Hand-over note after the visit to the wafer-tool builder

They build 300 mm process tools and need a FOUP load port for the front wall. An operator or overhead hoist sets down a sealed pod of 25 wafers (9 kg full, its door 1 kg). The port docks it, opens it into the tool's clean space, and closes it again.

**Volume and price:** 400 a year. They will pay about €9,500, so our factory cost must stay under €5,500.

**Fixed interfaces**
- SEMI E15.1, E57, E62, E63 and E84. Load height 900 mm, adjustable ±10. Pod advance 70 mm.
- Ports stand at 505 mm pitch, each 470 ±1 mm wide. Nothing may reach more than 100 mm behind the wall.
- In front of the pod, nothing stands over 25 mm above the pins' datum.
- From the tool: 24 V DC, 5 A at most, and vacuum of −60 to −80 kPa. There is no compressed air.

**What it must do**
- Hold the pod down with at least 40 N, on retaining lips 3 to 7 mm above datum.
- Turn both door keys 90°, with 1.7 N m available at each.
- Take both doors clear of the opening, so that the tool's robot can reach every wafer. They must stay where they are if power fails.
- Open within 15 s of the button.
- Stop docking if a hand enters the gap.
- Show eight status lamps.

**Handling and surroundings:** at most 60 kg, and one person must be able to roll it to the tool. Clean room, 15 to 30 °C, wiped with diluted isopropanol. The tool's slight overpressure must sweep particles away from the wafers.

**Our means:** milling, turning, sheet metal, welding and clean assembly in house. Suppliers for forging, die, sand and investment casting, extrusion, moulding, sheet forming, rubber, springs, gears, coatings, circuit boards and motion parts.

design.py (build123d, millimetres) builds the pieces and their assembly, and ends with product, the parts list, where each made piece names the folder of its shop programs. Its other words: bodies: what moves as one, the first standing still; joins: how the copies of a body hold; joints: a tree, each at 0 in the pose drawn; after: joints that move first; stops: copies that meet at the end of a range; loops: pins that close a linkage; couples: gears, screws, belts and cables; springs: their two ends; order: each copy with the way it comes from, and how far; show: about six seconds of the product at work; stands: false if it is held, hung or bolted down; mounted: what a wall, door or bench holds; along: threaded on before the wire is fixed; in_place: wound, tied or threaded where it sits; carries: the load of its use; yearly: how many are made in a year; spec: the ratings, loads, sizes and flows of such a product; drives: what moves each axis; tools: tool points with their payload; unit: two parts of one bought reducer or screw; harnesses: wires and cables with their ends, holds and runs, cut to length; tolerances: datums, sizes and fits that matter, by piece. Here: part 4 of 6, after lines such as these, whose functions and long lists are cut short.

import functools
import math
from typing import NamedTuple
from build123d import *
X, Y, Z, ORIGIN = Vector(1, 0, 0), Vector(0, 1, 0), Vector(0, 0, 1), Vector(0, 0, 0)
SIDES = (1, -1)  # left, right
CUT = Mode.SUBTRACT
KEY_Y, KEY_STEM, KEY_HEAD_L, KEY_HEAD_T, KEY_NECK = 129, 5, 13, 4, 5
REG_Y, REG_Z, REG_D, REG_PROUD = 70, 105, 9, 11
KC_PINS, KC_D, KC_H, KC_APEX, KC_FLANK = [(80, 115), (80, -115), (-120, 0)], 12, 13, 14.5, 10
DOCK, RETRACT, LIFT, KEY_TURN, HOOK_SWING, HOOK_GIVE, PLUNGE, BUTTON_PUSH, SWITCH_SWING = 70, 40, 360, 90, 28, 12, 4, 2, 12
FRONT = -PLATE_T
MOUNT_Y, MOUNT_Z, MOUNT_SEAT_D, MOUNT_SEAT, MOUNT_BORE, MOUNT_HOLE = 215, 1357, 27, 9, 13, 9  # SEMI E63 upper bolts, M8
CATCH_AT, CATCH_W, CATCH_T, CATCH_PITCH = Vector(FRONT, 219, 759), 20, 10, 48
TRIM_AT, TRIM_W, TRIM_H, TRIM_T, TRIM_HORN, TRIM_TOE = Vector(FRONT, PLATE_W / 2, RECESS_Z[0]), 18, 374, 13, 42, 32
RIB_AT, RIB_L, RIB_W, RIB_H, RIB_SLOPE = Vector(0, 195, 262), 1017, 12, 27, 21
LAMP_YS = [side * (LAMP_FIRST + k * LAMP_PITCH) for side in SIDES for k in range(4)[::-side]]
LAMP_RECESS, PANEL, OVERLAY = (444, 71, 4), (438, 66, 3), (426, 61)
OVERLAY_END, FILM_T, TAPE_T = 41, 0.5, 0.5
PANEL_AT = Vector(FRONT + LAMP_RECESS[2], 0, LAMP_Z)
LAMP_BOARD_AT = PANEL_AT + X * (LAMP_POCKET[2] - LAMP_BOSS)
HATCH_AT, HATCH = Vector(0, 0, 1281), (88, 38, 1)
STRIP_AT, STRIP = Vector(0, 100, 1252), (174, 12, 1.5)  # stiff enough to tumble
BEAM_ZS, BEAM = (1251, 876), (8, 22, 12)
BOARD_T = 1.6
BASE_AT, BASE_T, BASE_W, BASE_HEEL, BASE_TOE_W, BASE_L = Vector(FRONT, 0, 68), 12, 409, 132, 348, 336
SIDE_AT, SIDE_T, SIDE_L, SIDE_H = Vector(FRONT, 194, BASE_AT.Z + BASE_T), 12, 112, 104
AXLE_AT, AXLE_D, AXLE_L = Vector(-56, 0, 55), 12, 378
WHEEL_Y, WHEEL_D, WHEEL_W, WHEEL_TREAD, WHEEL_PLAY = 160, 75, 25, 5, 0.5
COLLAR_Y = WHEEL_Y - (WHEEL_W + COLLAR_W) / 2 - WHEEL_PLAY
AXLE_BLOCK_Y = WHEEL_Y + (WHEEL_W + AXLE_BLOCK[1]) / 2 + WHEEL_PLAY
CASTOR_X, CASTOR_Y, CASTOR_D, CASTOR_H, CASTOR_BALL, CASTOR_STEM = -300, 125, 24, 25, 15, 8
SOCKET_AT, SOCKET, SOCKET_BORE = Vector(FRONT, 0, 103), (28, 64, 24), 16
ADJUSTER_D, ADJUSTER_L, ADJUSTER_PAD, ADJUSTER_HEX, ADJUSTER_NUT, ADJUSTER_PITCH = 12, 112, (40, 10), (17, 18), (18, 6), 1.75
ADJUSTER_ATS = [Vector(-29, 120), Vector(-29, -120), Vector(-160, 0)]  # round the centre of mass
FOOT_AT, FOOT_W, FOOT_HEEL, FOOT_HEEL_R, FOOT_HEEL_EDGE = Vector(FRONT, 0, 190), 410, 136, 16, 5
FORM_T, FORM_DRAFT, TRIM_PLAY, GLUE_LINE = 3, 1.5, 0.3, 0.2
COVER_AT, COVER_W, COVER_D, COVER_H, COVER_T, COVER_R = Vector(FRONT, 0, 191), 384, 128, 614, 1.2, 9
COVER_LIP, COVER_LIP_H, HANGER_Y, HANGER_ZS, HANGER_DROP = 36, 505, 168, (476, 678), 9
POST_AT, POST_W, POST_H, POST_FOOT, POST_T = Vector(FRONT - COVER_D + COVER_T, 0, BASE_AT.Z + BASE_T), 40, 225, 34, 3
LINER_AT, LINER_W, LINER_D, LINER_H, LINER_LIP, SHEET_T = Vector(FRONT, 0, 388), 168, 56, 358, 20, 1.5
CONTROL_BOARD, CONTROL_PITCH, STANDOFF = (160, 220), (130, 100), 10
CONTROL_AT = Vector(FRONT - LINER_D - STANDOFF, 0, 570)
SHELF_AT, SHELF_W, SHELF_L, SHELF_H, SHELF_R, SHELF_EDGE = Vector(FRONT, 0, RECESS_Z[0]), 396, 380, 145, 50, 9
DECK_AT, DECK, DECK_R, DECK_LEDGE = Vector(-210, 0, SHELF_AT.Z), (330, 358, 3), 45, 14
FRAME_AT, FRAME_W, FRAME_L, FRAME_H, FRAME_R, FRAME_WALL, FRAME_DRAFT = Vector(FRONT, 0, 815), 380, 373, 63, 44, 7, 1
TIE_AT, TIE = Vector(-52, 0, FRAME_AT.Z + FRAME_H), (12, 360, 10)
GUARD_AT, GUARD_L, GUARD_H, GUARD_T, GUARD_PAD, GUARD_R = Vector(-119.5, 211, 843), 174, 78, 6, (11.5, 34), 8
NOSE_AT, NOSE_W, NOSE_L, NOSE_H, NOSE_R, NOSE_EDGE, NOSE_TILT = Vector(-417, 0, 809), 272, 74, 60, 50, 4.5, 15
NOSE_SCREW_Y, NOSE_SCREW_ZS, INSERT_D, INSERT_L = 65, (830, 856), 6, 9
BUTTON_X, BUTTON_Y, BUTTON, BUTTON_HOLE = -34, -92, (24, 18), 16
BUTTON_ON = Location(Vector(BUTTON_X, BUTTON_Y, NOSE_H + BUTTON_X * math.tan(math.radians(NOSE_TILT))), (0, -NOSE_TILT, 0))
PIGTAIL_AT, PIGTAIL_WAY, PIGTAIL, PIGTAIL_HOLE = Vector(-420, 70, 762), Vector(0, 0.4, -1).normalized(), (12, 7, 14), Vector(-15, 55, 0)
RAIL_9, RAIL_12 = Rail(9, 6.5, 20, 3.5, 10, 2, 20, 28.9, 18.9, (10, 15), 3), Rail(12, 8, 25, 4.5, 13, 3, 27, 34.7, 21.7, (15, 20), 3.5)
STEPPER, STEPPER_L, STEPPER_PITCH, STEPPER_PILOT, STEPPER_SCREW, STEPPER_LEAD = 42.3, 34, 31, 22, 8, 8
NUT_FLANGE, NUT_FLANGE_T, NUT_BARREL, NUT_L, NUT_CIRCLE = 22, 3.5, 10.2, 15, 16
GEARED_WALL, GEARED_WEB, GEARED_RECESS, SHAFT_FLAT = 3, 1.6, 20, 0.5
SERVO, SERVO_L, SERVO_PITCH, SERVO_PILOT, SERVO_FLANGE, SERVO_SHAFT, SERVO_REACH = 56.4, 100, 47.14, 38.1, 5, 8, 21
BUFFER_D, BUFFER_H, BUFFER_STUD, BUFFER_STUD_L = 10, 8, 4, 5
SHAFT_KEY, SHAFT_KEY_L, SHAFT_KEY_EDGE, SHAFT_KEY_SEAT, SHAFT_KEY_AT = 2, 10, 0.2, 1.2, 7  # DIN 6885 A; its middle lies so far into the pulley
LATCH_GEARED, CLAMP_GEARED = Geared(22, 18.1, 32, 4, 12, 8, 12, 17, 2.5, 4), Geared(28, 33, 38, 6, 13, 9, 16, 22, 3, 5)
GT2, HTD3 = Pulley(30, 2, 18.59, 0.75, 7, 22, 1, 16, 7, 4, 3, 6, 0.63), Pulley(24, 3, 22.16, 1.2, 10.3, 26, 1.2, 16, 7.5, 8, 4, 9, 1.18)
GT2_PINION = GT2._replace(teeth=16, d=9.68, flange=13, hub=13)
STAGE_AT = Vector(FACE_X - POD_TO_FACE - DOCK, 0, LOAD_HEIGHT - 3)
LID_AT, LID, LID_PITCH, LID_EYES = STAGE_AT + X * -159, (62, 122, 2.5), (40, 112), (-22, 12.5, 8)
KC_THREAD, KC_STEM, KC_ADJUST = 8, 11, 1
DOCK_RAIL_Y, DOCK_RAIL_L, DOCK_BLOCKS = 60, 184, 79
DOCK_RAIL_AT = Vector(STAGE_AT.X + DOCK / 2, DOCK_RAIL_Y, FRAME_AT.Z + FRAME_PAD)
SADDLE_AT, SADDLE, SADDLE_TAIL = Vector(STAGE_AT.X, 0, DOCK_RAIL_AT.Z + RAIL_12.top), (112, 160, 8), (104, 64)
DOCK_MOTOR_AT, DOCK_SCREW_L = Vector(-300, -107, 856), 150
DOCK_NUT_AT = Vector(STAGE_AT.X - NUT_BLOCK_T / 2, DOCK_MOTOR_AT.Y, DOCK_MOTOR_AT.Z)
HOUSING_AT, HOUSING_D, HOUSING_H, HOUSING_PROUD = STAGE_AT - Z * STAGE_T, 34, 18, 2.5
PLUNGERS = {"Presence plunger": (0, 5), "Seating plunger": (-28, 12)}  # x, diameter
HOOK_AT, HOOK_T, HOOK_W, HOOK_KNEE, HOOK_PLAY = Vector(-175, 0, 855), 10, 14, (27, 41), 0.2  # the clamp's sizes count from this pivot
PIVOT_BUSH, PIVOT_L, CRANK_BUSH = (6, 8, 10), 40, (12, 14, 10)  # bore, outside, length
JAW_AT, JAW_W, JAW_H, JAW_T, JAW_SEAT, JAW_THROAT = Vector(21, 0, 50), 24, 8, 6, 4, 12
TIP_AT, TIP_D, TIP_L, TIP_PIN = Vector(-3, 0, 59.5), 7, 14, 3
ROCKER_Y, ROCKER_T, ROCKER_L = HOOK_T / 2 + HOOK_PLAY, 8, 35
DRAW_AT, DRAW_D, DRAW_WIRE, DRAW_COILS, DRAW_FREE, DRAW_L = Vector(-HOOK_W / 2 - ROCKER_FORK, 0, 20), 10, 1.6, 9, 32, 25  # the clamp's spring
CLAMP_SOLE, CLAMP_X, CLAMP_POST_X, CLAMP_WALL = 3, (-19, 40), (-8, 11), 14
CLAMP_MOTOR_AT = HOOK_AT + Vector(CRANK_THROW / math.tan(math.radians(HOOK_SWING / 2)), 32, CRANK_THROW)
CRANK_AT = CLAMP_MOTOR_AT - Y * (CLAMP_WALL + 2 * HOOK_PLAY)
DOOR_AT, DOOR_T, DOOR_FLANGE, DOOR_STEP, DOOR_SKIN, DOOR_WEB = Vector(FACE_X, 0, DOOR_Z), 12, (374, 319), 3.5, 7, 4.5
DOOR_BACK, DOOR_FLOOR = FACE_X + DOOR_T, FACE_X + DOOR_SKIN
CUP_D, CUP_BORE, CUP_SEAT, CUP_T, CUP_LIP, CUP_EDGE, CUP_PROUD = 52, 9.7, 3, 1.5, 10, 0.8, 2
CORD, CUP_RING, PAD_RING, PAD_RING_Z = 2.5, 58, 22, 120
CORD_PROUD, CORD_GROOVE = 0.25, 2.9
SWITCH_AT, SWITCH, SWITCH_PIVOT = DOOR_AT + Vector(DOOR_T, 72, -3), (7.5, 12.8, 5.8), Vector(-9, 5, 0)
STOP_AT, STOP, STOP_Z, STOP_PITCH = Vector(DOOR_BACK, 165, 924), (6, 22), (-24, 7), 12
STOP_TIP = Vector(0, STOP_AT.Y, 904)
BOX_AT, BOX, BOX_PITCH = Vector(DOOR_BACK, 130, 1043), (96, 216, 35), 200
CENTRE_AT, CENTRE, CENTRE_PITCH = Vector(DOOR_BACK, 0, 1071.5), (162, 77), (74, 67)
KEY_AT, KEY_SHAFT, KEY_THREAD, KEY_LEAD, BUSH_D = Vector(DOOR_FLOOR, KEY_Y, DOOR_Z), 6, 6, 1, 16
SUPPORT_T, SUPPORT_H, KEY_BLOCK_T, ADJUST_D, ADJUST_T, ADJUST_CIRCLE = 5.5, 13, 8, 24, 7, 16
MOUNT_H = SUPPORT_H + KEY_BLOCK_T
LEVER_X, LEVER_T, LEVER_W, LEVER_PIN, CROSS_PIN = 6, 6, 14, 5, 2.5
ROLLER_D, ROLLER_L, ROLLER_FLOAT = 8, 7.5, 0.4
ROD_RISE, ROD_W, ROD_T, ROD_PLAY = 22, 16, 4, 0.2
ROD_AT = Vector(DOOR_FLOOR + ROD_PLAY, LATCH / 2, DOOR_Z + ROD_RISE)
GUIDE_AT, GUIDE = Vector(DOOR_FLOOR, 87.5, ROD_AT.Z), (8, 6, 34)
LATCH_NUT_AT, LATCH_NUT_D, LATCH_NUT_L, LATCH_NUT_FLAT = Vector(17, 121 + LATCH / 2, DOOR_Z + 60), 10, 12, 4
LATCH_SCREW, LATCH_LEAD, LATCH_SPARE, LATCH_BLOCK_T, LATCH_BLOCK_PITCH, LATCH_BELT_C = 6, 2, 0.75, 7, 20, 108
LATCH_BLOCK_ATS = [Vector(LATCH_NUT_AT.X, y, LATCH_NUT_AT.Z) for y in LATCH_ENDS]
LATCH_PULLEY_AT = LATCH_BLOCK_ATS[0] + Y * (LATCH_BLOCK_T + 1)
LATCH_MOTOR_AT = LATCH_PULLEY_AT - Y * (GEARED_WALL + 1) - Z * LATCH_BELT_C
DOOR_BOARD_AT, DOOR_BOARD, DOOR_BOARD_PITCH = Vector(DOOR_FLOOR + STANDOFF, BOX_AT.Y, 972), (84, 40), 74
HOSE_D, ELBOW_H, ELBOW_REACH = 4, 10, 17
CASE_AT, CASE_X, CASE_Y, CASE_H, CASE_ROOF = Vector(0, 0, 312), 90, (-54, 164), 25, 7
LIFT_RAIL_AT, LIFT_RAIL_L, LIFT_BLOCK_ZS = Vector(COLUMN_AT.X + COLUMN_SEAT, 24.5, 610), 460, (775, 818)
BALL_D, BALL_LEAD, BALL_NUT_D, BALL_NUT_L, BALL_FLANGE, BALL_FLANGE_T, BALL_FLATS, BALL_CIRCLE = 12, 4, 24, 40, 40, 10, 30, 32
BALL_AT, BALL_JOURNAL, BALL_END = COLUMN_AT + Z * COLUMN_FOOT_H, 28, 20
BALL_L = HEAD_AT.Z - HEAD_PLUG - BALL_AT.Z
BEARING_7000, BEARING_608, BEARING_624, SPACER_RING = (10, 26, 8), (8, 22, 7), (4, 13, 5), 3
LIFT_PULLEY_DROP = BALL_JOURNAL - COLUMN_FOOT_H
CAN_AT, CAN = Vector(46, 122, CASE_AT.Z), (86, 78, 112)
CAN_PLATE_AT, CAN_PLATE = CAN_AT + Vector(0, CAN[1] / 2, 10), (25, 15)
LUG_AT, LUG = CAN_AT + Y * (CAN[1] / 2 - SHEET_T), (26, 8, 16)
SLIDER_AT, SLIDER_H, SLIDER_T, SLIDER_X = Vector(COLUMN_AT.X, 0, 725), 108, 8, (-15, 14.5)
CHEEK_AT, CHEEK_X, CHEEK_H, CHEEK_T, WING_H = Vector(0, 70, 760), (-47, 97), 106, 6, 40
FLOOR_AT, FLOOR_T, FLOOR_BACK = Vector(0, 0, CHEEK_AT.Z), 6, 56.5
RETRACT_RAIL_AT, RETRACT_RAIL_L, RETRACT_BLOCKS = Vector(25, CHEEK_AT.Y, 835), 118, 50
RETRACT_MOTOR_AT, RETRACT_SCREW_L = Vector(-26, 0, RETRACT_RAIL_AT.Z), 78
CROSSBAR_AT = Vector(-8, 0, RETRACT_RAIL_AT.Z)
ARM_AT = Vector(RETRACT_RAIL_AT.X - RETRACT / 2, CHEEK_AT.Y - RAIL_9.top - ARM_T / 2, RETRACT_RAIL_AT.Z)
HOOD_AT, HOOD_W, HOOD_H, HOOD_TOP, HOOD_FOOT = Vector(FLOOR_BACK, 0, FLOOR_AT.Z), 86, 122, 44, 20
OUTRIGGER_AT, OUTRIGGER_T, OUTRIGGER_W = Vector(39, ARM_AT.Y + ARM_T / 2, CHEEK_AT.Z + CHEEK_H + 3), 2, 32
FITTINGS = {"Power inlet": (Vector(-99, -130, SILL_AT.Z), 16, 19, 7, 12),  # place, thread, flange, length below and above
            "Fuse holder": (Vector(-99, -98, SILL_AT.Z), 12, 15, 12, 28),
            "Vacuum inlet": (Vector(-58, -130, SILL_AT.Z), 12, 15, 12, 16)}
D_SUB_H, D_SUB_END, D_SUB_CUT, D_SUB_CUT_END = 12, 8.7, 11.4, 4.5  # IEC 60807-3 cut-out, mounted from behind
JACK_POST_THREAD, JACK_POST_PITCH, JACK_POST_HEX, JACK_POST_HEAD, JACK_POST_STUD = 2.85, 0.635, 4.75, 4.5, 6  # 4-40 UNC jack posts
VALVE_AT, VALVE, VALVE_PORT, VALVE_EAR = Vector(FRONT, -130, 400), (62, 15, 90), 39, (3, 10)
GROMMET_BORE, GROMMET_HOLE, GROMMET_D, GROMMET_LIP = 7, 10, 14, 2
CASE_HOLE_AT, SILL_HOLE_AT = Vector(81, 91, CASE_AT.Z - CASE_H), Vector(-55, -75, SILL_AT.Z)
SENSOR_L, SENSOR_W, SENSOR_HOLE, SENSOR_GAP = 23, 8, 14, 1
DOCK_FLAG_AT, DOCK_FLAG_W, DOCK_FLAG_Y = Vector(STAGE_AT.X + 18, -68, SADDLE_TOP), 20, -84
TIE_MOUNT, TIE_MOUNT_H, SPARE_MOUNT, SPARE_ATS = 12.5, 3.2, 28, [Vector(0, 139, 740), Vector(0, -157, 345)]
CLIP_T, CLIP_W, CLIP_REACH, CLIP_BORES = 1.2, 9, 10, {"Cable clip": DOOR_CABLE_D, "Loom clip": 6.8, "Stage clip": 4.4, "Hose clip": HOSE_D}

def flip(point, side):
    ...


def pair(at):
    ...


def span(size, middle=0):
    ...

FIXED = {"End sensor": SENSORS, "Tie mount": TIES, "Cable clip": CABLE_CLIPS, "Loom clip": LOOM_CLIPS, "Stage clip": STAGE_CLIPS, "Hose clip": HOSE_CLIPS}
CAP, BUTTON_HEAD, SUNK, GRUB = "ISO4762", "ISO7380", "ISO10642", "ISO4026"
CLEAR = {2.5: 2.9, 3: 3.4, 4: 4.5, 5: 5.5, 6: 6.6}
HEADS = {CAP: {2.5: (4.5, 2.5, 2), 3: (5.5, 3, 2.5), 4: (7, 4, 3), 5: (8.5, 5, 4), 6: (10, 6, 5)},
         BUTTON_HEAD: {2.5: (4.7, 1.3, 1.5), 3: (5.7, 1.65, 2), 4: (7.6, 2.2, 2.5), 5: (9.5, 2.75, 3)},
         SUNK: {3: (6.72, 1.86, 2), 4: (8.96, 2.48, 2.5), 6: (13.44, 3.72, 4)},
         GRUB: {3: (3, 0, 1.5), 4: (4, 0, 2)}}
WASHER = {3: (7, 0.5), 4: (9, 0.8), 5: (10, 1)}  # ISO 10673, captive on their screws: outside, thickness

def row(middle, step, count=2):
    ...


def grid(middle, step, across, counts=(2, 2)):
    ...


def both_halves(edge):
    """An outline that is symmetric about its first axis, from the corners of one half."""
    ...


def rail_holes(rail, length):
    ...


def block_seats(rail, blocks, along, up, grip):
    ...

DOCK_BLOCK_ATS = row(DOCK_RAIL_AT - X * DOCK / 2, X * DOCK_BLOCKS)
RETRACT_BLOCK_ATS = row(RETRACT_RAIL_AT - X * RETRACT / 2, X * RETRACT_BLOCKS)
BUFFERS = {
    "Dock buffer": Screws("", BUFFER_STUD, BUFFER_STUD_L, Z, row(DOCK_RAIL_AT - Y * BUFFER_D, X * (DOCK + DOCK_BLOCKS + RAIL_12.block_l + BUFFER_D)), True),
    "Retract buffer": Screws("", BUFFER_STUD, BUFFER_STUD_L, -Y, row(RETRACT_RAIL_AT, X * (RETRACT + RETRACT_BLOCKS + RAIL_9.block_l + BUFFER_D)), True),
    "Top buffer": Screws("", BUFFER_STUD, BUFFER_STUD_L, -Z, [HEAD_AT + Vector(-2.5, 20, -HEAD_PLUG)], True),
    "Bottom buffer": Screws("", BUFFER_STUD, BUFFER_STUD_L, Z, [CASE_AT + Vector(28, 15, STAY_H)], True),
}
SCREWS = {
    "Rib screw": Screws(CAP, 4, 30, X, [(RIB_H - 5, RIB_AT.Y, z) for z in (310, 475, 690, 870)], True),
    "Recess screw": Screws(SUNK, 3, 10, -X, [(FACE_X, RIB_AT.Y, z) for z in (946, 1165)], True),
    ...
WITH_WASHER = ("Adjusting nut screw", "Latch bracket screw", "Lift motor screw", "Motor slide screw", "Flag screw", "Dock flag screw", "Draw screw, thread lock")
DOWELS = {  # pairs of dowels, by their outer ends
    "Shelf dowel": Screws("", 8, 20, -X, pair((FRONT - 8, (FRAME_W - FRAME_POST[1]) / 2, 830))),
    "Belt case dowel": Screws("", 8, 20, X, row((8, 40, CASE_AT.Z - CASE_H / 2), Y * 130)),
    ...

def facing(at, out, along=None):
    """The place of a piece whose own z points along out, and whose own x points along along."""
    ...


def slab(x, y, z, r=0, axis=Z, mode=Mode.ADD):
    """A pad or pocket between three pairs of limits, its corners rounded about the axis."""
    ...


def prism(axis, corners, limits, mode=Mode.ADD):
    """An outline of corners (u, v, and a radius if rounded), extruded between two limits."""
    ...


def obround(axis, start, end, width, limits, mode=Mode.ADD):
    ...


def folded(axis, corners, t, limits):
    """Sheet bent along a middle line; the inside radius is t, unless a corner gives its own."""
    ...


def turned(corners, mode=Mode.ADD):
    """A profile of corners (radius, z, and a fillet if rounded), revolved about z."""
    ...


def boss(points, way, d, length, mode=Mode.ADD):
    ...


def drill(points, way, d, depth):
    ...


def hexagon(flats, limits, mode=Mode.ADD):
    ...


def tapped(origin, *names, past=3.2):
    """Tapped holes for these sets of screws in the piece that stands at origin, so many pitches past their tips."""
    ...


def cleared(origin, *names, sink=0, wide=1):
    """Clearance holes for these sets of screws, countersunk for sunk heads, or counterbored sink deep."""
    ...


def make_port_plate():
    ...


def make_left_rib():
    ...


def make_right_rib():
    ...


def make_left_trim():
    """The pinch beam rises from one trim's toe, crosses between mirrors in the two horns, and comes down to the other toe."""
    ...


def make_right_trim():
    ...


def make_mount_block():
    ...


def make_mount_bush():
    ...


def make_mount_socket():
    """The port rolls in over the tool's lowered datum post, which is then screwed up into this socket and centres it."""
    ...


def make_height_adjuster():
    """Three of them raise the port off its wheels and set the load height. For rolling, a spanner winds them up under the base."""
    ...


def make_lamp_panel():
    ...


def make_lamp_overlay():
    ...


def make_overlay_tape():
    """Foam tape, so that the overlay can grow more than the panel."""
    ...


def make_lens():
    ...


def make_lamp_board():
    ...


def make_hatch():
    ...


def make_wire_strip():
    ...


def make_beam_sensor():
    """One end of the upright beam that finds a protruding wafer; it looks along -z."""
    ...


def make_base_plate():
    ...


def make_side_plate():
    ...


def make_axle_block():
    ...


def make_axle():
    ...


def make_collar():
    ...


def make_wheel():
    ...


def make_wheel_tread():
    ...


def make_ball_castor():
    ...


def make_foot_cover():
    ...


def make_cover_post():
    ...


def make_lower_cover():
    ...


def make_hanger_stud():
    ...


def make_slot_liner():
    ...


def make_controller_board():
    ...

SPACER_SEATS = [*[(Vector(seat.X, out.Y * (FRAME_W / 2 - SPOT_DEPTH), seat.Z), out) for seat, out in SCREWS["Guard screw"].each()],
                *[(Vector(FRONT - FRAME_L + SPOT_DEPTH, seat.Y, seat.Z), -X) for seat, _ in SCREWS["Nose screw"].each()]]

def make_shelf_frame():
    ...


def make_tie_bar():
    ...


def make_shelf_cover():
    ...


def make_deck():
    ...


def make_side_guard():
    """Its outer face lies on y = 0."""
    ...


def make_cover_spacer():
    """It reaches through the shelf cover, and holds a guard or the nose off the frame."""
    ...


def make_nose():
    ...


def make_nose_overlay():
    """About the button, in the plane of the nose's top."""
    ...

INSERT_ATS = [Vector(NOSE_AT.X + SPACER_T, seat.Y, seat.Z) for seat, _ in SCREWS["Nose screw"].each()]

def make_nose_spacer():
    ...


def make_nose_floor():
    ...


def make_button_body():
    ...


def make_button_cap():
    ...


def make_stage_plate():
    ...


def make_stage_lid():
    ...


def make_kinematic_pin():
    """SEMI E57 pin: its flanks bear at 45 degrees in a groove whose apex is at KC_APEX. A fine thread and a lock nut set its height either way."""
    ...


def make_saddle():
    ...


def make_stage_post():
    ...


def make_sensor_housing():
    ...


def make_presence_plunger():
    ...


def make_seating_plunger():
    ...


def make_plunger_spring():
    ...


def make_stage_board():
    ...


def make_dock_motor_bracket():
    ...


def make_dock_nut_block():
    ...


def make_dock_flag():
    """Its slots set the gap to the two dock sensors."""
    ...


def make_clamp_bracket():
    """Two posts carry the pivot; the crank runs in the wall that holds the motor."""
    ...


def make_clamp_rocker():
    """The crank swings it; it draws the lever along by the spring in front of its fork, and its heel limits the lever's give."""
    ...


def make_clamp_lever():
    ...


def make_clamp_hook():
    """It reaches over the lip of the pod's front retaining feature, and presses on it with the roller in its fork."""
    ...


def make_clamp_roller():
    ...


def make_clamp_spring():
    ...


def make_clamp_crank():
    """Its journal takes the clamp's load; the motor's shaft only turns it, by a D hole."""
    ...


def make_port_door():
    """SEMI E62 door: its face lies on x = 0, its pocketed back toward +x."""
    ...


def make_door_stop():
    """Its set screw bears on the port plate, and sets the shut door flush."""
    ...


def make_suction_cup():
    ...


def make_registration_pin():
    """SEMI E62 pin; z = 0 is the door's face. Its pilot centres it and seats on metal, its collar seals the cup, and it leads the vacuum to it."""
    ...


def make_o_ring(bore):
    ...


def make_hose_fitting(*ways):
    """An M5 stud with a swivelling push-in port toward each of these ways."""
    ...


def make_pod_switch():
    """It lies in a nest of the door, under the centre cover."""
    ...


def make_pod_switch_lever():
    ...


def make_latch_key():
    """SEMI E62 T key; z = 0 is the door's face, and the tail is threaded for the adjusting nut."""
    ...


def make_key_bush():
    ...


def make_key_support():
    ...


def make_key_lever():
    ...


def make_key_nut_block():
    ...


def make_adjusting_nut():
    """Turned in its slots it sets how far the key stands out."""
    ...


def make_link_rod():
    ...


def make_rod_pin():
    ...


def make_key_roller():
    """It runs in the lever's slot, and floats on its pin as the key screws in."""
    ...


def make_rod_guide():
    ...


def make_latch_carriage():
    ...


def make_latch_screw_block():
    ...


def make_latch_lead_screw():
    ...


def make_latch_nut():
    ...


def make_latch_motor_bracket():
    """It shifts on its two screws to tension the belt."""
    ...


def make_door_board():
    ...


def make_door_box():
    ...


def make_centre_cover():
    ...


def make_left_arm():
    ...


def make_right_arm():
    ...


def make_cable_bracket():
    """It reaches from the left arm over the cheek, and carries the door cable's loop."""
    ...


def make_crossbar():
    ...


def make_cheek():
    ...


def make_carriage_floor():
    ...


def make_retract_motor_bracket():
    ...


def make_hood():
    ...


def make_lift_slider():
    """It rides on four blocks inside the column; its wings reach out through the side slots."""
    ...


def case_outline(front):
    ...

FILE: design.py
def make_belt_cover():
    with BuildPart() as cover:
        prism(Z, case_outline(1), (-SHEET_T, 0))
        cleared(CASE_AT - Z * CASE_H, "Belt cover screw")
        drill([(CASE_HOLE_AT.X, CASE_HOLE_AT.Y, 0)], -Z, GROMMET_HOLE, SHEET_T)
    return cover.part


def make_motor_cover_plate():
    """It spreads the grip of the cover's one screw over the lug."""
    with BuildPart() as plate:
        slab(span(CAN_PLATE[0]), (0, SHEET_T), span(CAN_PLATE[1]), 1, Y)
        cleared(CAN_PLATE_AT, "Motor cover screw")
    return plate.part


def make_motor_cover_lug():
    with BuildPart() as lug:
        slab(span(LUG[0]), (-LUG[1], 0), (0, LUG[2]))
        tapped(LUG_AT, "Lug screw", "Motor cover screw")
    return lug.part


def make_motor_cover():
    """It is open below, and toward the port plate."""
    (deep, wide, high), t, r = CAN, SHEET_T, 2.5
    back, front, half = -deep / 2, (deep - t) / 2, (wide - t) / 2
    flanges = (back, deep / 2 - r - t - 1)
    with BuildPart() as cover:
        folded(Z, [(back, -half), (front, -half, r), (front, half, r), (back, half)], t, (0, high - r - t - 0.5))
        folded(Y, [(front, 0), (front, high - t / 2, r), (back, high - t / 2)], t, span(wide - 2 * (r + t) - 1))
        for side in SIDES:
            slab(flanges, span(t, side * half), (0, high))
        slab(flanges, span(wide - 2 * t - 1), (high - t, high))
        cleared(CAN_AT, "Motor cover screw")
    return cover.part


# Bought parts


@functools.cache
def make_screw(kind, d, length, washer=False):
    head, high, key = HEADS[kind][d]
    r, tip = d / 2, 0.12 * d
    shank = [(0, -length), (r - tip, -length), (r, tip - length)]
    with BuildPart() as screw:
        if kind == CAP:
            turned(shank + [(r, 0), (head / 2, 0), (head / 2, 0.9 * high), (head / 2 - 0.1 * high, high), (0, high)])
        elif kind == BUTTON_HEAD:
            with BuildSketch(Plane.XZ):
                with BuildLine():
                    Polyline((0.65 * key, high), (0, high), *shank, (r, 0), (head / 2, 0), (head / 2, 0.15 * high))
                    RadiusArc((0.65 * key, high), (head / 2, 0.15 * high), 0.6 * head)
                make_face()
            revolve(axis=Axis.Z)
        else:
            turned(shank + [(r, -high)] + [(head / 2, 0)] * (kind == SUNK) + [(0, 0)])
        if washer:
            boss([ORIGIN], -Z, *WASHER[d])
        top = high if kind in (CAP, BUTTON_HEAD) else 0
        hexagon(key, (top - 0.55 * (high or d), top), CUT)
    return screw.part


@functools.cache
def make_nut(d, flats, high):
    with BuildPart() as nut:
        hexagon(flats, (0, high))
        drill([ORIGIN], Z, d, high)
    return nut.part


@functools.cache
def make_dowel(d, length):
    with BuildPart() as dowel:
        boss([ORIGIN], Z, d, length)
        chamfer(dowel.edges().filter_by(GeomType.CIRCLE), 0.1 * d)
    return dowel.part


@functools.cache
def make_bush(bore, outside, length):
    with BuildPart() as bush:
        boss([ORIGIN], Z, outside, length)
        drill([ORIGIN], Z, bore, length)
    return bush.part


@functools.cache
def make_insert():
    with BuildPart() as insert:
        boss([ORIGIN], -Z, INSERT_D, INSERT_L)
        drill([ORIGIN], -Z, SCREWS["Nose screw"].d, INSERT_L)
    return insert.part


def keyway(z):
    """The key's seat in a lift pulley's shaft, toward +x."""
    obround(X, *[(0, end) for end in span(SHAFT_KEY_L - SHAFT_KEY, z)], SHAFT_KEY, (HTD3.bore / 2 - SHAFT_KEY_SEAT, HTD3.bore), CUT)


@functools.cache
def make_pulley_key():
    with BuildPart() as key:
        with BuildSketch():
            SlotOverall(SHAFT_KEY_L, SHAFT_KEY)
        extrude(amount=SHAFT_KEY)
        chamfer(key.faces().sort_by(Axis.Z)[0].edges() + key.faces().sort_by(Axis.Z)[-1].edges(), SHAFT_KEY_EDGE)
    return key.part


@functools.cache
def make_jack_post():
    with BuildPart() as post:
        hexagon(JACK_POST_HEX, (0, JACK_POST_HEAD))
        boss([ORIGIN], -Z, JACK_POST_THREAD, JACK_POST_STUD)
        drill([Z * JACK_POST_HEAD], -Z, JACK_POST_THREAD, JACK_POST_HEAD - 0.5)
    return post.part


@functools.cache
def make_standoff(length, stud=0):
    with BuildPart() as standoff:
        hexagon(5.5, (0, length))
        drill([Z * length], -Z, 3, 6 if stud else length)
        if stud:
            boss([ORIGIN], -Z, 3, stud)
    return standoff.part


@functools.cache
def make_buffer():
    with BuildPart() as buffer:
        turned([(0, -BUFFER_STUD_L), (BUFFER_STUD / 2, -BUFFER_STUD_L), (BUFFER_STUD / 2, 0), (BUFFER_D / 2, 0), (BUFFER_D / 2, BUFFER_H, 1), (0, BUFFER_H)])
    return buffer.part

def make_panel_fitting(name):
    _, d, flange, below, above = FITTINGS[name]
    with BuildPart() as fitting:
        turned([(0, -below), (flange / 2, -below, 1), (flange / 2, 0), (d / 2, 0), (d / 2, above), (0, above)])
        if name == "Vacuum inlet":
            drill([Z * -below, Z * (above - 12)], Z, HOSE_D, 12)
            Hole(1.25)
        elif name == "Power inlet":
            drill([Z * -below], Z, d - 3, below)
            boss([X.rotate(Axis.Z, angle) * 3.5 for angle in (0, 120, 240)], -Z, 2, below - 1)
        else:
            slab(span(flange), span(1.5), (-below, 1.5 - below), mode=CUT)
    return fitting.part


def make_d_sub(pitch):
    with BuildPart() as socket:
        slab(span(12.5), span(pitch + 6), (0, 1), 1)
        slab(span(7.9), span(pitch - D_SUB_END), (-6, D_SUB_H), 2.5)
        boss(row(ORIGIN, Y * pitch), Z, 5.5, 5)
        drill(row(ORIGIN, Y * pitch), Z, JACK_POST_THREAD, 5)
    return socket.part


def make_vacuum_valve():
    deep, wide, high = VALVE
    with BuildPart() as valve:
        slab((-deep, 0), span(wide), (0, high), 1.5)
        slab((-VALVE_EAR[0], 0), span(wide - 4), (-VALVE_EAR[1], high + VALVE_EAR[1]), 2, X)
        drill([(-VALVE_PORT, 0, z) for z in (0, high - 12)], Z, HOSE_D, 12)
        drill([X * -VALVE_PORT], Z, 2.5, high)
        cleared(VALVE_AT, "Valve screw")
    return valve.part


@functools.cache
def make_end_sensor():
    """It senses at its end x = 0; its lead leaves the other."""
    with BuildPart() as sensor:
        slab((0, SENSOR_L), span(SENSOR_W), (0, SENSOR_W), 0.5)
        with Locations((SENSOR_HOLE, 0, SENSOR_W)):
            CounterSinkHole(CLEAR[3] / 2, HEADS[SUNK][3][0] / 2, counter_sink_angle=90)
    return sensor.part


@functools.cache
def make_tie_mount(size):
    with BuildPart() as mount:
        slab(span(size), span(size), (0, 1.2), 1)
        slab(span(size / 2), span(size / 2), (0, TIE_MOUNT_H))
        slab(span(3.4), span(size / 2), (1.2, TIE_MOUNT_H - 1), mode=CUT)
    return mount.part


@functools.cache
def make_clip(bore):
    """A P-clip, drawn shut; the cable runs along y."""
    r = bore / 2 + CLIP_T
    with BuildPart() as clip:
        prism(Z, both_halves([(0, CLIP_W / 2), (CLIP_REACH + CLIP_W / 2, CLIP_W / 2, 0.4 * CLIP_W)]), (0, 2 * CLIP_T))
        boss([(0, -CLIP_W / 2, r)], Y, 2 * r, CLIP_W)
        drill([(0, -CLIP_W / 2, r)], Y, bore, CLIP_W)
        drill([X * CLIP_REACH], Z, CLEAR[3], 2 * CLIP_T)
    return clip.part


def make_grommet():
    bore, neck, lip = GROMMET_BORE / 2, GROMMET_HOLE / 2, GROMMET_D / 2
    with BuildPart() as grommet:
        side = [(bore, GROMMET_LIP, 0.2 * GROMMET_LIP), (lip, GROMMET_LIP, 0.4 * GROMMET_LIP), (lip, 0, 0.4 * GROMMET_LIP), (neck, 0)]
        turned(side + [(u, -SHEET_T - v, *r) for u, v, *r in side[::-1]])
    return grommet.part


def make_reader_plug():
    with BuildPart() as plug:
        slab(span(PIGTAIL[0]), span(PIGTAIL[1]), (0, PIGTAIL[2]), 0.6)
        slab(span(PIGTAIL[0] - 2), span(PIGTAIL[1] - 2), (PIGTAIL[2] - 6, PIGTAIL[2]), mode=CUT)
    return plug.part


def rail_section(rail, length, play, mode=Mode.ADD):
    wide, waist, high = rail.size / 2 + play, 0.41 * rail.size + play, rail.high
    edge = [(wide, -play), (wide, 0.45 * high), (waist, 0.58 * high), (waist, 0.68 * high), (wide, 0.8 * high), (wide, high + play)]
    prism(X, edge + [(-y, z) for y, z in edge[::-1]], span(length), mode)


def make_rail(rail, length):
    with BuildPart() as bar:
        rail_section(rail, length, 0)
        with Locations(*row(Z * rail.high, X * rail.pitch, rail_holes(rail, length))):
            CounterBoreHole(1.75, 3, rail.sink)
    return bar.part


@functools.cache
def make_rail_block(rail):
    with BuildPart() as block:
        slab(span(rail.steel_l), span(rail.block_w), (rail.gap, rail.top))
        slab(span(rail.block_l), span(rail.block_w - 0.6), (rail.gap, rail.top - 0.4))
        rail_section(rail, rail.block_l, 0.05, CUT)
        drill(block_seats(rail, [ORIGIN], X, Z, 0), -Z, 3, rail.deep)
    return block.part


@functools.cache
def make_stepper():
    with BuildPart() as motor:
        slab(span(STEPPER), span(STEPPER), (-STEPPER_L, 0))
        chamfer(motor.edges().filter_by(Axis.Z), 4.5)
        boss([ORIGIN], Z, STEPPER_PILOT, 2)
        drill([Z * 2], -Z, STEPPER_SCREW + 0.1, STEPPER_L - 2)
        drill(grid(ORIGIN, X * STEPPER_PITCH, Y * STEPPER_PITCH), -Z, 3, 4.5)
    return motor.part


def make_stepper_screw(length):
    with BuildPart() as screw:
        boss([Z * length], -Z, STEPPER_SCREW, length + STEPPER_L - 4.2)
        chamfer(screw.edges().group_by(Axis.Z)[-1], 0.8)
    return screw.part


@functools.cache
def make_stepper_nut():
    with BuildPart() as nut:
        boss([ORIGIN], -Z, NUT_FLANGE, NUT_FLANGE_T)
        boss([Z * (-NUT_FLANGE_T - 1.5)], Z, NUT_BARREL, NUT_L)
        Hole(STEPPER_SCREW / 2 + 0.05)
        drill(row(ORIGIN, X * NUT_CIRCLE) + row(ORIGIN, Y * NUT_CIRCLE), -Z, 3, NUT_FLANGE_T)
    return nut.part


def make_gear_motor(unit):
    r, gearbox, end = unit.d / 2, unit.gearbox, -unit.gearbox - unit.can
    with BuildPart() as motor:
        turned([(0, 2), (unit.boss / 2, 2), (unit.boss / 2, 0), (r, 0), (r, -gearbox), (r - 0.4, -gearbox - 0.2), (r - 0.05, -gearbox - 0.6), (r - 0.05, end, 1), (0, end)])
        drill([Z * 2], -Z, unit.shaft + 0.06, 12)
        drill(unit.holes(ORIGIN, X, Y), -Z, unit.screw, unit.deep)
    return motor.part


def make_gear_motor_shaft(unit):
    with BuildPart() as shaft:
        boss([Z * unit.reach], -Z, unit.shaft, unit.reach + 9.9)
        slab((unit.shaft / 2 - SHAFT_FLAT, unit.shaft), span(unit.shaft), (unit.reach - unit.flat_l, unit.reach), mode=CUT)
    return shaft.part


def make_lift_motor():
    with BuildPart() as motor:
        slab(span(SERVO), span(SERVO), (-SERVO_FLANGE, 0), 4)
        turned([(0, 1.6), (SERVO_PILOT / 2, 1.6), (SERVO_PILOT / 2, 0), (SERVO / 2 - 0.2, 0), (SERVO / 2 - 0.2, -56), (23, -56), (23, -81), (20, -81), (20, -SERVO_L, 2), (0, -SERVO_L)])  # motor, brake, encoder
        drill([Z * 1.6], -Z, SERVO_SHAFT + 0.1, 31.6)
        drill(grid(ORIGIN, X * SERVO_PITCH, Y * SERVO_PITCH), -Z, 5.1, SERVO_FLANGE)
    return motor.part


def make_lift_motor_shaft():
    with BuildPart() as shaft:
        boss([Z * SERVO_REACH], -Z, SERVO_SHAFT, SERVO_REACH + 29.9)
        keyway(LIFT_PULLEY_DROP + SHAFT_KEY_AT)
    return shaft.part


def make_ball_screw():
    r, journal, end, top = BALL_D / 2, BEARING_7000[0] / 2, HTD3.bore / 2, BEARING_608[0] / 2
    with BuildPart() as screw:
        turned([(0, -BALL_JOURNAL - BALL_END), (end, -BALL_JOURNAL - BALL_END), (end, -BALL_JOURNAL), (journal, -BALL_JOURNAL), (journal, 0), (r, 0), (r, BALL_L), (top, BALL_L), (top, BALL_L + 10), (0, BALL_L + 10)])
        keyway(-BALL_JOURNAL - SHAFT_KEY_AT)
    return screw.part


def make_ball_nut():
    with BuildPart() as nut:
        boss([ORIGIN], -Z, BALL_FLANGE, BALL_FLANGE_T)
        slab(span(BALL_FLATS), span(BALL_FLANGE + 1), (-BALL_FLANGE_T, 0), mode=Mode.INTERSECT)
        boss([ORIGIN], Z, BALL_NUT_D, BALL_NUT_L - BALL_FLANGE_T)
        Hole(BALL_D / 2 + 0.05)
        drill([X.rotate(Axis.Z, side * angle) * BALL_CIRCLE / 2 for angle in (45, 90, 135) for side in SIDES], -Z, CLEAR[4], BALL_FLANGE_T)
    return nut.part


@functools.cache
def make_bearing_ring(bearing, outer):
    bore, outside, wide = bearing
    race = bore + 0.32 * (outside - bore)
    with BuildPart() as ring:
        boss([ORIGIN], Z, outside if outer else race, wide)
        if outer:
            chamfer(ring.edges().filter_by(GeomType.CIRCLE), 0.3)
        drill([ORIGIN], Z, race + 0.4 if outer else bore, wide)
    return ring.part


@functools.cache
def make_pulley(kind):
    """Its hub stands on z = 0, with the set screw along x."""
    with BuildPart() as pulley:
        with BuildSketch(Plane.XY.offset(kind.hub_l + kind.flange_t)):
            Circle(kind.d / 2)
            with PolarLocations(kind.d / 2 - kind.depth + 0.3 * kind.pitch, kind.teeth):
                Circle(0.3 * kind.pitch, mode=CUT)
        extrude(amount=kind.face)
        boss([ORIGIN], Z, kind.hub, kind.hub_l)
        boss([Z * kind.hub_l, Z * (kind.hub_l + kind.flange_t + kind.face)], Z, kind.flange, kind.flange_t)
        Hole(kind.bore / 2)
        if kind == HTD3:
            slab((0, (kind.bore + SHAFT_KEY) / 2), span(SHAFT_KEY), (0, kind.hub_l + kind.face + 2 * kind.flange_t), mode=CUT)
        drill([Z * kind.hub_l / 2], X, kind.screw, kind.hub / 2)
    return pulley.part


def make_belt(kind, pinion, centres):
    """Round a pulley at the origin and the motor's along x; the teeth in mesh are left off."""
    lean = math.degrees(math.asin((kind.d - pinion.d) / 2 / centres))
    with BuildPart() as belt:
        with BuildSketch(Plane.XY.offset(kind.hub_l + kind.flange_t + (kind.face - kind.belt_w) / 2)):
            for grown, mode in ((kind.belt_t, Mode.ADD), (0, CUT)):
                near, far = (Y.rotate(Axis.Z, -lean) * (wheel.d / 2 + grown) for wheel in (kind, pinion))
                with BuildLine():
                    ThreePointArc(near, X * -near.length, flip(near, -1))
                    ThreePointArc(far + X * centres, X * (centres + far.length), flip(far, -1) + X * centres)
                    for side in SIDES:
                        Line(flip(near, side), flip(far, side) + X * centres)
                make_face(mode=mode)
            middle = X * centres / 2 + Y.rotate(Axis.Z, -lean) * ((kind.d + pinion.d) / 4 - kind.depth / 2 + 0.1)
            with Locations(*[Location(flip(middle, side), (0, 0, -side * lean)) for side in SIDES]):
                with GridLocations(kind.pitch, 0, int((centres - kind.d * 0.6) / kind.pitch), 1):
                    Rectangle(kind.pitch / 2, kind.depth + 0.2)
        extrude(amount=kind.belt_w)
    return belt.part


# Assembly


def screws(name):
    these = SCREWS[name]
    return [facing(seat, out) * make_screw(*these[:3], name in WITH_WASHER) for seat, out in these.each()]


def buffers(name):
    return [facing(seat, out) * make_buffer() for seat, out in BUFFERS[name].each()]


def dowels(name):
    these = DOWELS[name]
    return [facing(seat, -out) * make_dowel(these.d, these.length) for seat, out in these.each()]


def clips(name):
    return [facing(at, up, along.cross(up)) * make_clip(CLIP_BORES[name]) for _, at, up, along in FIXED[name].values()]


def lenses(*numbers):
    return [facing(PANEL_AT + Vector(-PANEL[2] - TAPE_T - FILM_T, LAMP_YS[k], 0), -X) * make_lens() for k in numbers]


BUTTON_PLACE = Pos(NOSE_AT) * BUTTON_ON
BUTTON_UP = Z.rotate(Axis.Y, -NOSE_TILT)
CUP_ATS = [DOOR_AT + Vector(0, side * REG_Y, side * REG_Z) for side in SIDES]
LEVER_WAY = Z.rotate(Axis.X, -KEY_TURN / 2)
CROSS_WAY = X.cross(LEVER_WAY)
SWITCH_PIVOTS = pair(SWITCH_AT + SWITCH_PIVOT)
ROD_PIN_ATS = row(ROD_AT, Y * -2 * KEY_Y)
HANDS = ("left", "right")
PLUNGER_ATS = [HOUSING_AT + X * x for x, _ in PLUNGERS.values()]
THRUST_ATS = [BALL_AT - Z * BEARING_7000[2] * k for k in (1, 2)]

if __name__ == "__main__":
    mount_block, mount_bush, beam_sensor, hanger_stud = make_mount_block(), make_mount_bush(), make_beam_sensor(), make_hanger_stud()
    side_plate, axle_block, collar, wheel, ball_castor = make_side_plate(), make_axle_block(), make_collar(), make_wheel(), make_ball_castor()
    side_guard, kinematic_pin, stage_post, plunger_spring, cheek = make_side_guard(), make_kinematic_pin(), make_stage_post(), make_plunger_spring(), make_cheek()
    suction_cup, registration_pin, pod_switch, pod_switch_lever = make_suction_cup(), make_registration_pin(), make_pod_switch(), make_pod_switch_lever()
    latch_key, key_bush, key_support, key_lever, key_nut_block = make_latch_key(), make_key_bush(), make_key_support(), make_key_lever(), make_key_nut_block()
    adjusting_nut, rod_guide, latch_screw_block, door_box, height_adjuster = make_adjusting_nut(), make_rod_guide(), make_latch_screw_block(), make_door_box(), make_height_adjuster()
    dock_rail, retract_rail, lift_rail = make_rail(RAIL_12, DOCK_RAIL_L), make_rail(RAIL_9, RETRACT_RAIL_L), make_rail(RAIL_9, LIFT_RAIL_L)
    wheel_tread, door_stop = make_wheel_tread(), make_door_stop()
    assembly = Compound(children=[
        Location(ORIGIN) * make_port_plate(),  # Port plate-1
        Location(RIB_AT) * make_left_rib(),  # Left rib-1
        Location(flip(RIB_AT, -1)) * make_right_rib(),  # Right rib-1
        Location(TRIM_AT) * make_left_trim(),  # Left trim-1
        Location(flip(TRIM_AT, -1)) * make_right_trim(),  # Right trim-1
        *[Location(at) * mount_block for at in pair(CATCH_AT)],  # Mount block
        *[facing(at, -X) * mount_bush for at in pair((FRONT + MOUNT_SEAT, MOUNT_Y, MOUNT_Z))],  # Mount bush
        Location(SOCKET_AT) * make_mount_socket(),  # Mount socket-1
        facing(LAMP_BOARD_AT, -X, -Y) * make_lamp_board(),  # Lamp board-1
        Location(PANEL_AT) * make_lamp_panel(),  # Lamp panel-1
        facing(PANEL_AT - X * PANEL[2], -X) * make_overlay_tape(),  # Overlay tape-1
        facing(PANEL_AT - X * (PANEL[2] + TAPE_T), -X) * make_lamp_overlay(),  # Lamp overlay-1
        *lenses(0),  # Green lens
        *lenses(1, 5),  # Blue lens
        *lenses(2, 7),  # Red lens
        *lenses(3, 4),  # Yellow lens
        *lenses(6),  # Amber lens
        Location(HATCH_AT) * make_hatch(),  # Hatch-1
        Location(STRIP_AT) * make_wire_strip(),  # Wire strip-1
        *[facing(Z * z, Z * side) * beam_sensor for z, side in zip(BEAM_ZS, SIDES)],  # Protrusion sensor
        Location(BASE_AT) * make_base_plate(),  # Base plate-1
        *[Location(at) * side_plate for at in pair(SIDE_AT)],  # Side plate
        *[Location(at) * axle_block for at in pair(AXLE_AT + Y * AXLE_BLOCK_Y)],  # Axle block
        facing(AXLE_AT, Y) * make_axle(),  # Axle-1
        *[facing(at, Y) * wheel for at in pair(AXLE_AT + Y * WHEEL_Y)],  # Wheel
        *[facing(at, Y) * wheel_tread for at in pair(AXLE_AT + Y * WHEEL_Y)],  # Wheel tread
        *[Location(at) * collar for at in pair(AXLE_AT + Y * COLLAR_Y)],  # Collar
        *[Location(at) * ball_castor for at in pair((CASTOR_X, CASTOR_Y, BASE_AT.Z))],  # Ball castor
        *[Location(at) * height_adjuster for at in ADJUSTER_ATS],  # Height adjuster
        *[facing(at + Z * BASE_AT.Z, -Z, Y) * make_nut(ADJUSTER_D, *ADJUSTER_NUT) for at in ADJUSTER_ATS],  # Height lock nut
        Location(POST_AT) * make_cover_post(),  # Cover post-1
        Location(FOOT_AT) * make_foot_cover(),  # Foot cover-1
        Location(COVER_AT) * make_lower_cover(),  # Lower cover-1
        *[facing(at, -X) * hanger_stud for z in HANGER_ZS for at in pair((FRONT, HANGER_Y, z))],  # Hanger stud
        Location(LINER_AT) * make_slot_liner(),  # Slot liner-1
        *[facing(seat + X * BOARD_T, X) * make_standoff(STANDOFF) for seat in SCREWS["Controller screw"].seats],  # Controller standoff
        facing(CONTROL_AT, -X, -Y) * make_controller_board(),  # Controller board-1
        Location(FRAME_AT) * make_shelf_frame(),  # Shelf frame-1
        Location(TIE_AT) * make_tie_bar(),  # Tie bar-1
        Location(SHELF_AT) * make_shelf_cover(),  # Shelf cover-1
        Location(DECK_AT) * make_deck(),  # Deck-1
        *[facing(flip(GUARD_AT, side), Z, X * side) * side_guard for side in SIDES],  # Side guard
        *[facing(seat, out) * make_cover_spacer() for seat, out in SPACER_SEATS],  # Cover spacer
        Location(NOSE_AT) * make_nose(),  # Nose-1
        BUTTON_PLACE * make_nose_overlay(),  # Nose overlay-1
        Location(NOSE_AT) * make_nose_spacer(),  # Nose spacer-1
        *[facing(at, X) * make_insert() for at in INSERT_ATS],  # Nose insert
        Location(NOSE_AT) * make_nose_floor(),  # Nose floor-1
        BUTTON_PLACE * make_button_body(),  # Button body-1
        BUTTON_PLACE * make_button_cap(),  # Button cap-1
        BUTTON_PLACE * facing(Z * -FORM_T, -Z) * make_nut(BUTTON_HOLE, 19, 4),  # Button nut-1
        *[Location(at) * dock_rail for at in pair(DOCK_RAIL_AT)],  # Dock rail
        *[Location(flip(at, side)) * make_rail_block(RAIL_12) for side in SIDES for at in DOCK_BLOCK_ATS],  # Dock block
        Location(DOCK_MOTOR_AT) * make_dock_motor_bracket(),  # Dock motor bracket-1
        facing(DOCK_MOTOR_AT, X) * make_stepper(),  # Dock motor-1
        facing(DOCK_MOTOR_AT, X) * make_stepper_screw(DOCK_SCREW_L),  # Dock lead screw-1
        facing(DOCK_NUT_AT, X) * make_stepper_nut(),  # Dock nut-1
        Location(DOCK_NUT_AT) * make_dock_nut_block(),  # Dock nut block-1
        Location(SADDLE_AT) * make_saddle(),  # Saddle-1
        Location(DOCK_FLAG_AT) * make_dock_flag(),  # Dock flag-1
        *[Location(seat + Z * SADDLE[2]) * stage_post for seat in SCREWS["Stage post screw"].seats],  # Stage post
        Location(STAGE_AT) * make_stage_plate(),  # Stage plate-1
        Location(LID_AT) * make_stage_lid(),  # Stage lid-1
        *[Location(STAGE_AT + Vector(x, y)) * kinematic_pin for x, y in KC_PINS],  # Kinematic pin
        *[facing(HOUSING_AT + Vector(x, y), -Z) * make_nut(KC_THREAD, 13, 4) for x, y in KC_PINS],  # Pin lock nut
        Location(HOUSING_AT) * make_sensor_housing(),  # Sensor housing-1
        Location(PLUNGER_ATS[0]) * make_presence_plunger(),  # Presence plunger-1
        Location(PLUNGER_ATS[1]) * make_seating_plunger(),  # Seating plunger-1
        *[Location(at - Z * HOUSING_H) * plunger_spring for at in PLUNGER_ATS],  # Plunger spring
        facing(HOUSING_AT - Z * HOUSING_H, -Z) * make_stage_board(),  # Stage board-1
        Location(HOOK_AT) * make_clamp_bracket(),  # Clamp bracket-1
        *[facing(HOOK_AT + Y * y, Y) * make_bush(PIVOT_BUSH[0] + 0.04, *PIVOT_BUSH[1:]) for y in (-ROCKER_Y - PIVOT_BUSH[2], ROCKER_Y + ROCKER_T + HOOK_PLAY, -HOOK_T / 2)],  # Pivot bush
        facing(HOOK_AT + Y * (ROCKER_T - PIVOT_L) / 2, Y) * make_dowel(PIVOT_BUSH[0], PIVOT_L),  # Clamp pivot-1
        Location(HOOK_AT) * make_clamp_rocker(),  # Clamp rocker-1
        facing(HOOK_AT + DRAW_AT, -X) * make_clamp_spring(),  # Clamp spring-1
        Location(HOOK_AT) * make_clamp_lever(),  # Clamp lever-1
        Location(HOOK_AT + JAW_AT) * make_clamp_hook(),  # Clamp hook-1
        facing(HOOK_AT + TIP_AT, Y) * make_clamp_roller(),  # Clamp roller-1
        facing(HOOK_AT + TIP_AT - Y * JAW_W / 2, Y) * make_dowel(TIP_PIN, JAW_W),  # Roller pin-1
        facing(CLAMP_MOTOR_AT, -Y, -Z) * make_gear_motor(CLAMP_GEARED),  # Clamp motor-1
        facing(CLAMP_MOTOR_AT, -Y, -Z) * make_gear_motor_shaft(CLAMP_GEARED),  # Clamp motor shaft-1
        facing(CLAMP_MOTOR_AT - Y * CLAMP_WALL, Y) * make_bush(*CRANK_BUSH),  # Crank bush-1
        Location(CRANK_AT) * make_clamp_crank(),  # Clamp crank-1
        Location(DOOR_AT) * make_port_door(),  # Port door-1
        *[facing(at + X * CUP_SEAT, -X) * suction_cup for at in CUP_ATS],  # Suction cup
        *[facing(at, -X) * registration_pin for at in CUP_ATS],  # Registration pin
        *[facing(at + X * (CORD / 2 - CORD_PROUD), X) * make_o_ring(CUP_RING) for at in CUP_ATS],  # Cup ring
        *[facing(DOOR_AT + Vector(CORD / 2 - CORD_PROUD, side * KEY_Y, -side * PAD_RING_Z), X) * make_o_ring(PAD_RING) for side in SIDES],  # Pad ring
        facing(CUP_ATS[0] + X * DOOR_T, X, -Z) * make_hose_fitting(X),  # Vacuum elbow-1
        facing(CUP_ATS[1] + X * DOOR_T, X, Z) * make_hose_fitting(X, -X),  # Vacuum tee-1
        *[facing(flip(SWITCH_AT, side), Z * side) * pod_switch for side in SIDES],  # Pod switch
        *[facing(at, Z * side) * pod_switch_lever for at, side in zip(SWITCH_PIVOTS, SIDES)],  # Pod switch lever
        *[facing(at, -X, Z) * latch_key for at in pair(DOOR_AT + Y * KEY_Y)],  # Latch key
        *[facing(at, X) * key_bush for at in pair(DOOR_AT + Y * KEY_Y)],  # Key bush
        *[Location(at) * key_support for at in pair(KEY_AT)],  # Key support
        *[facing(at + X * LEVER_X, X, LEVER_WAY) * key_lever for at in pair(KEY_AT)],  # Key lever
        *[facing(at + X * (LEVER_X + LEVER_T / 2) - CROSS_WAY * LEVER_W / 2, CROSS_WAY) * make_dowel(CROSS_PIN, LEVER_W) for at in pair(KEY_AT)],  # Cross pin
        *[Location(at + X * SUPPORT_H) * key_nut_block for at in pair(KEY_AT)],  # Key nut block
        *[facing(at + X * MOUNT_H, X) * adjusting_nut for at in pair(KEY_AT)],  # Adjusting nut
        Location(ROD_AT) * make_link_rod(),  # Link rod-1
        *[facing(at, X) * make_rod_pin() for at in ROD_PIN_ATS],  # Rod pin
        *[facing(at + X * (ROD_T + ROLLER_FLOAT), X) * make_key_roller() for at in ROD_PIN_ATS],  # Key roller
        *[Location(at) * rod_guide for at in pair(GUIDE_AT)],  # Rod guide
        Location(LATCH_NUT_AT) * make_latch_carriage(),  # Latch carriage-1
        facing(LATCH_NUT_AT, Y, Z) * make_latch_nut(),  # Latch nut-1
        facing(LATCH_BLOCK_ATS[0], Y) * make_latch_lead_screw(),  # Latch lead screw-1
        *[facing(at, Z * side) * latch_screw_block for at, side in zip(LATCH_BLOCK_ATS, SIDES)],  # Latch screw block

        *[facing(at, Y * side) * make_bearing_ring(BEARING_624, True) for at, side in zip(LATCH_BLOCK_ATS, SIDES)],  # Latch bearing outer ring
        *[facing(at, Y * side) * make_bearing_ring(BEARING_624, False) for at, side in zip(LATCH_BLOCK_ATS, SIDES)],  # Latch bearing inner ring
        Location(LATCH_MOTOR_AT) * make_latch_motor_bracket(),  # Latch motor bracket-1
        facing(LATCH_MOTOR_AT, Y) * make_gear_motor(LATCH_GEARED),  # Latch motor-1
        facing(LATCH_MOTOR_AT, Y) * make_gear_motor_shaft(LATCH_GEARED),  # Latch motor shaft-1
        facing(LATCH_PULLEY_AT, Y) * make_pulley(GT2),  # Latch pulley-1
        facing(LATCH_PULLEY_AT - Z * LATCH_BELT_C, Y) * make_pulley(GT2_PINION),  # Latch motor pulley-1
        facing(LATCH_PULLEY_AT, Y, -Z) * make_belt(GT2, GT2_PINION, LATCH_BELT_C),  # Latch belt-1
        *[facing(seat - X * (BOARD_T + STANDOFF), X) * make_standoff(STANDOFF, 4) for seat in SCREWS["Door board screw"].seats],  # Door board standoff
        facing(DOOR_BOARD_AT, X) * make_door_board(),  # Door board-1
        *[facing((DOOR_FLOOR, seat.Y, seat.Z), X) * make_standoff(seat.X - SHEET_T - DOOR_FLOOR, 4) for seat, _ in SCREWS["Door box screw"].each()],  # Box standoff
        *[facing(at, X) * door_box for at in pair(BOX_AT)],  # Door box
        Location(CENTRE_AT) * make_centre_cover(),  # Centre cover-1
        *[Location(at) * door_stop for at in pair(STOP_AT)],  # Door stop
        *[facing(at + X * (DOOR_BACK + STOP[0]), X) * make_nut(3, 5.5, 2.4) for at in pair(STOP_TIP)],  # Stop lock nut
        Location(ARM_AT) * make_left_arm(),  # Left arm-1
        Location(flip(ARM_AT, -1)) * make_right_arm(),  # Right arm-1
        Location(OUTRIGGER_AT) * make_cable_bracket(),  # Cable bracket-1
        Location(CROSSBAR_AT) * make_crossbar(),  # Crossbar-1
        *[facing(flip(RETRACT_RAIL_AT, side), Y * -side) * retract_rail for side in SIDES],  # Retract rail
        *[facing(flip(at, side), Y * -side) * make_rail_block(RAIL_9) for side in SIDES for at in RETRACT_BLOCK_ATS],  # Retract block
        Location(RETRACT_MOTOR_AT) * make_retract_motor_bracket(),  # Retract motor bracket-1
        facing(RETRACT_MOTOR_AT, X, -Z) * make_stepper(),  # Retract motor-1
        facing(RETRACT_MOTOR_AT, X) * make_stepper_screw(RETRACT_SCREW_L),  # Retract lead screw-1
        facing(CROSSBAR_AT, X) * make_stepper_nut(),  # Retract nut-1
        *[Location(at) * cheek for at in pair(CHEEK_AT + Y * CHEEK_T / 2)],  # Cheek
        Location(FLOOR_AT) * make_carriage_floor(),  # Carriage floor-1
        Location(HOOD_AT) * make_hood(),  # Hood-1
        Location(SLIDER_AT) * make_lift_slider(),  # Lift slider-1
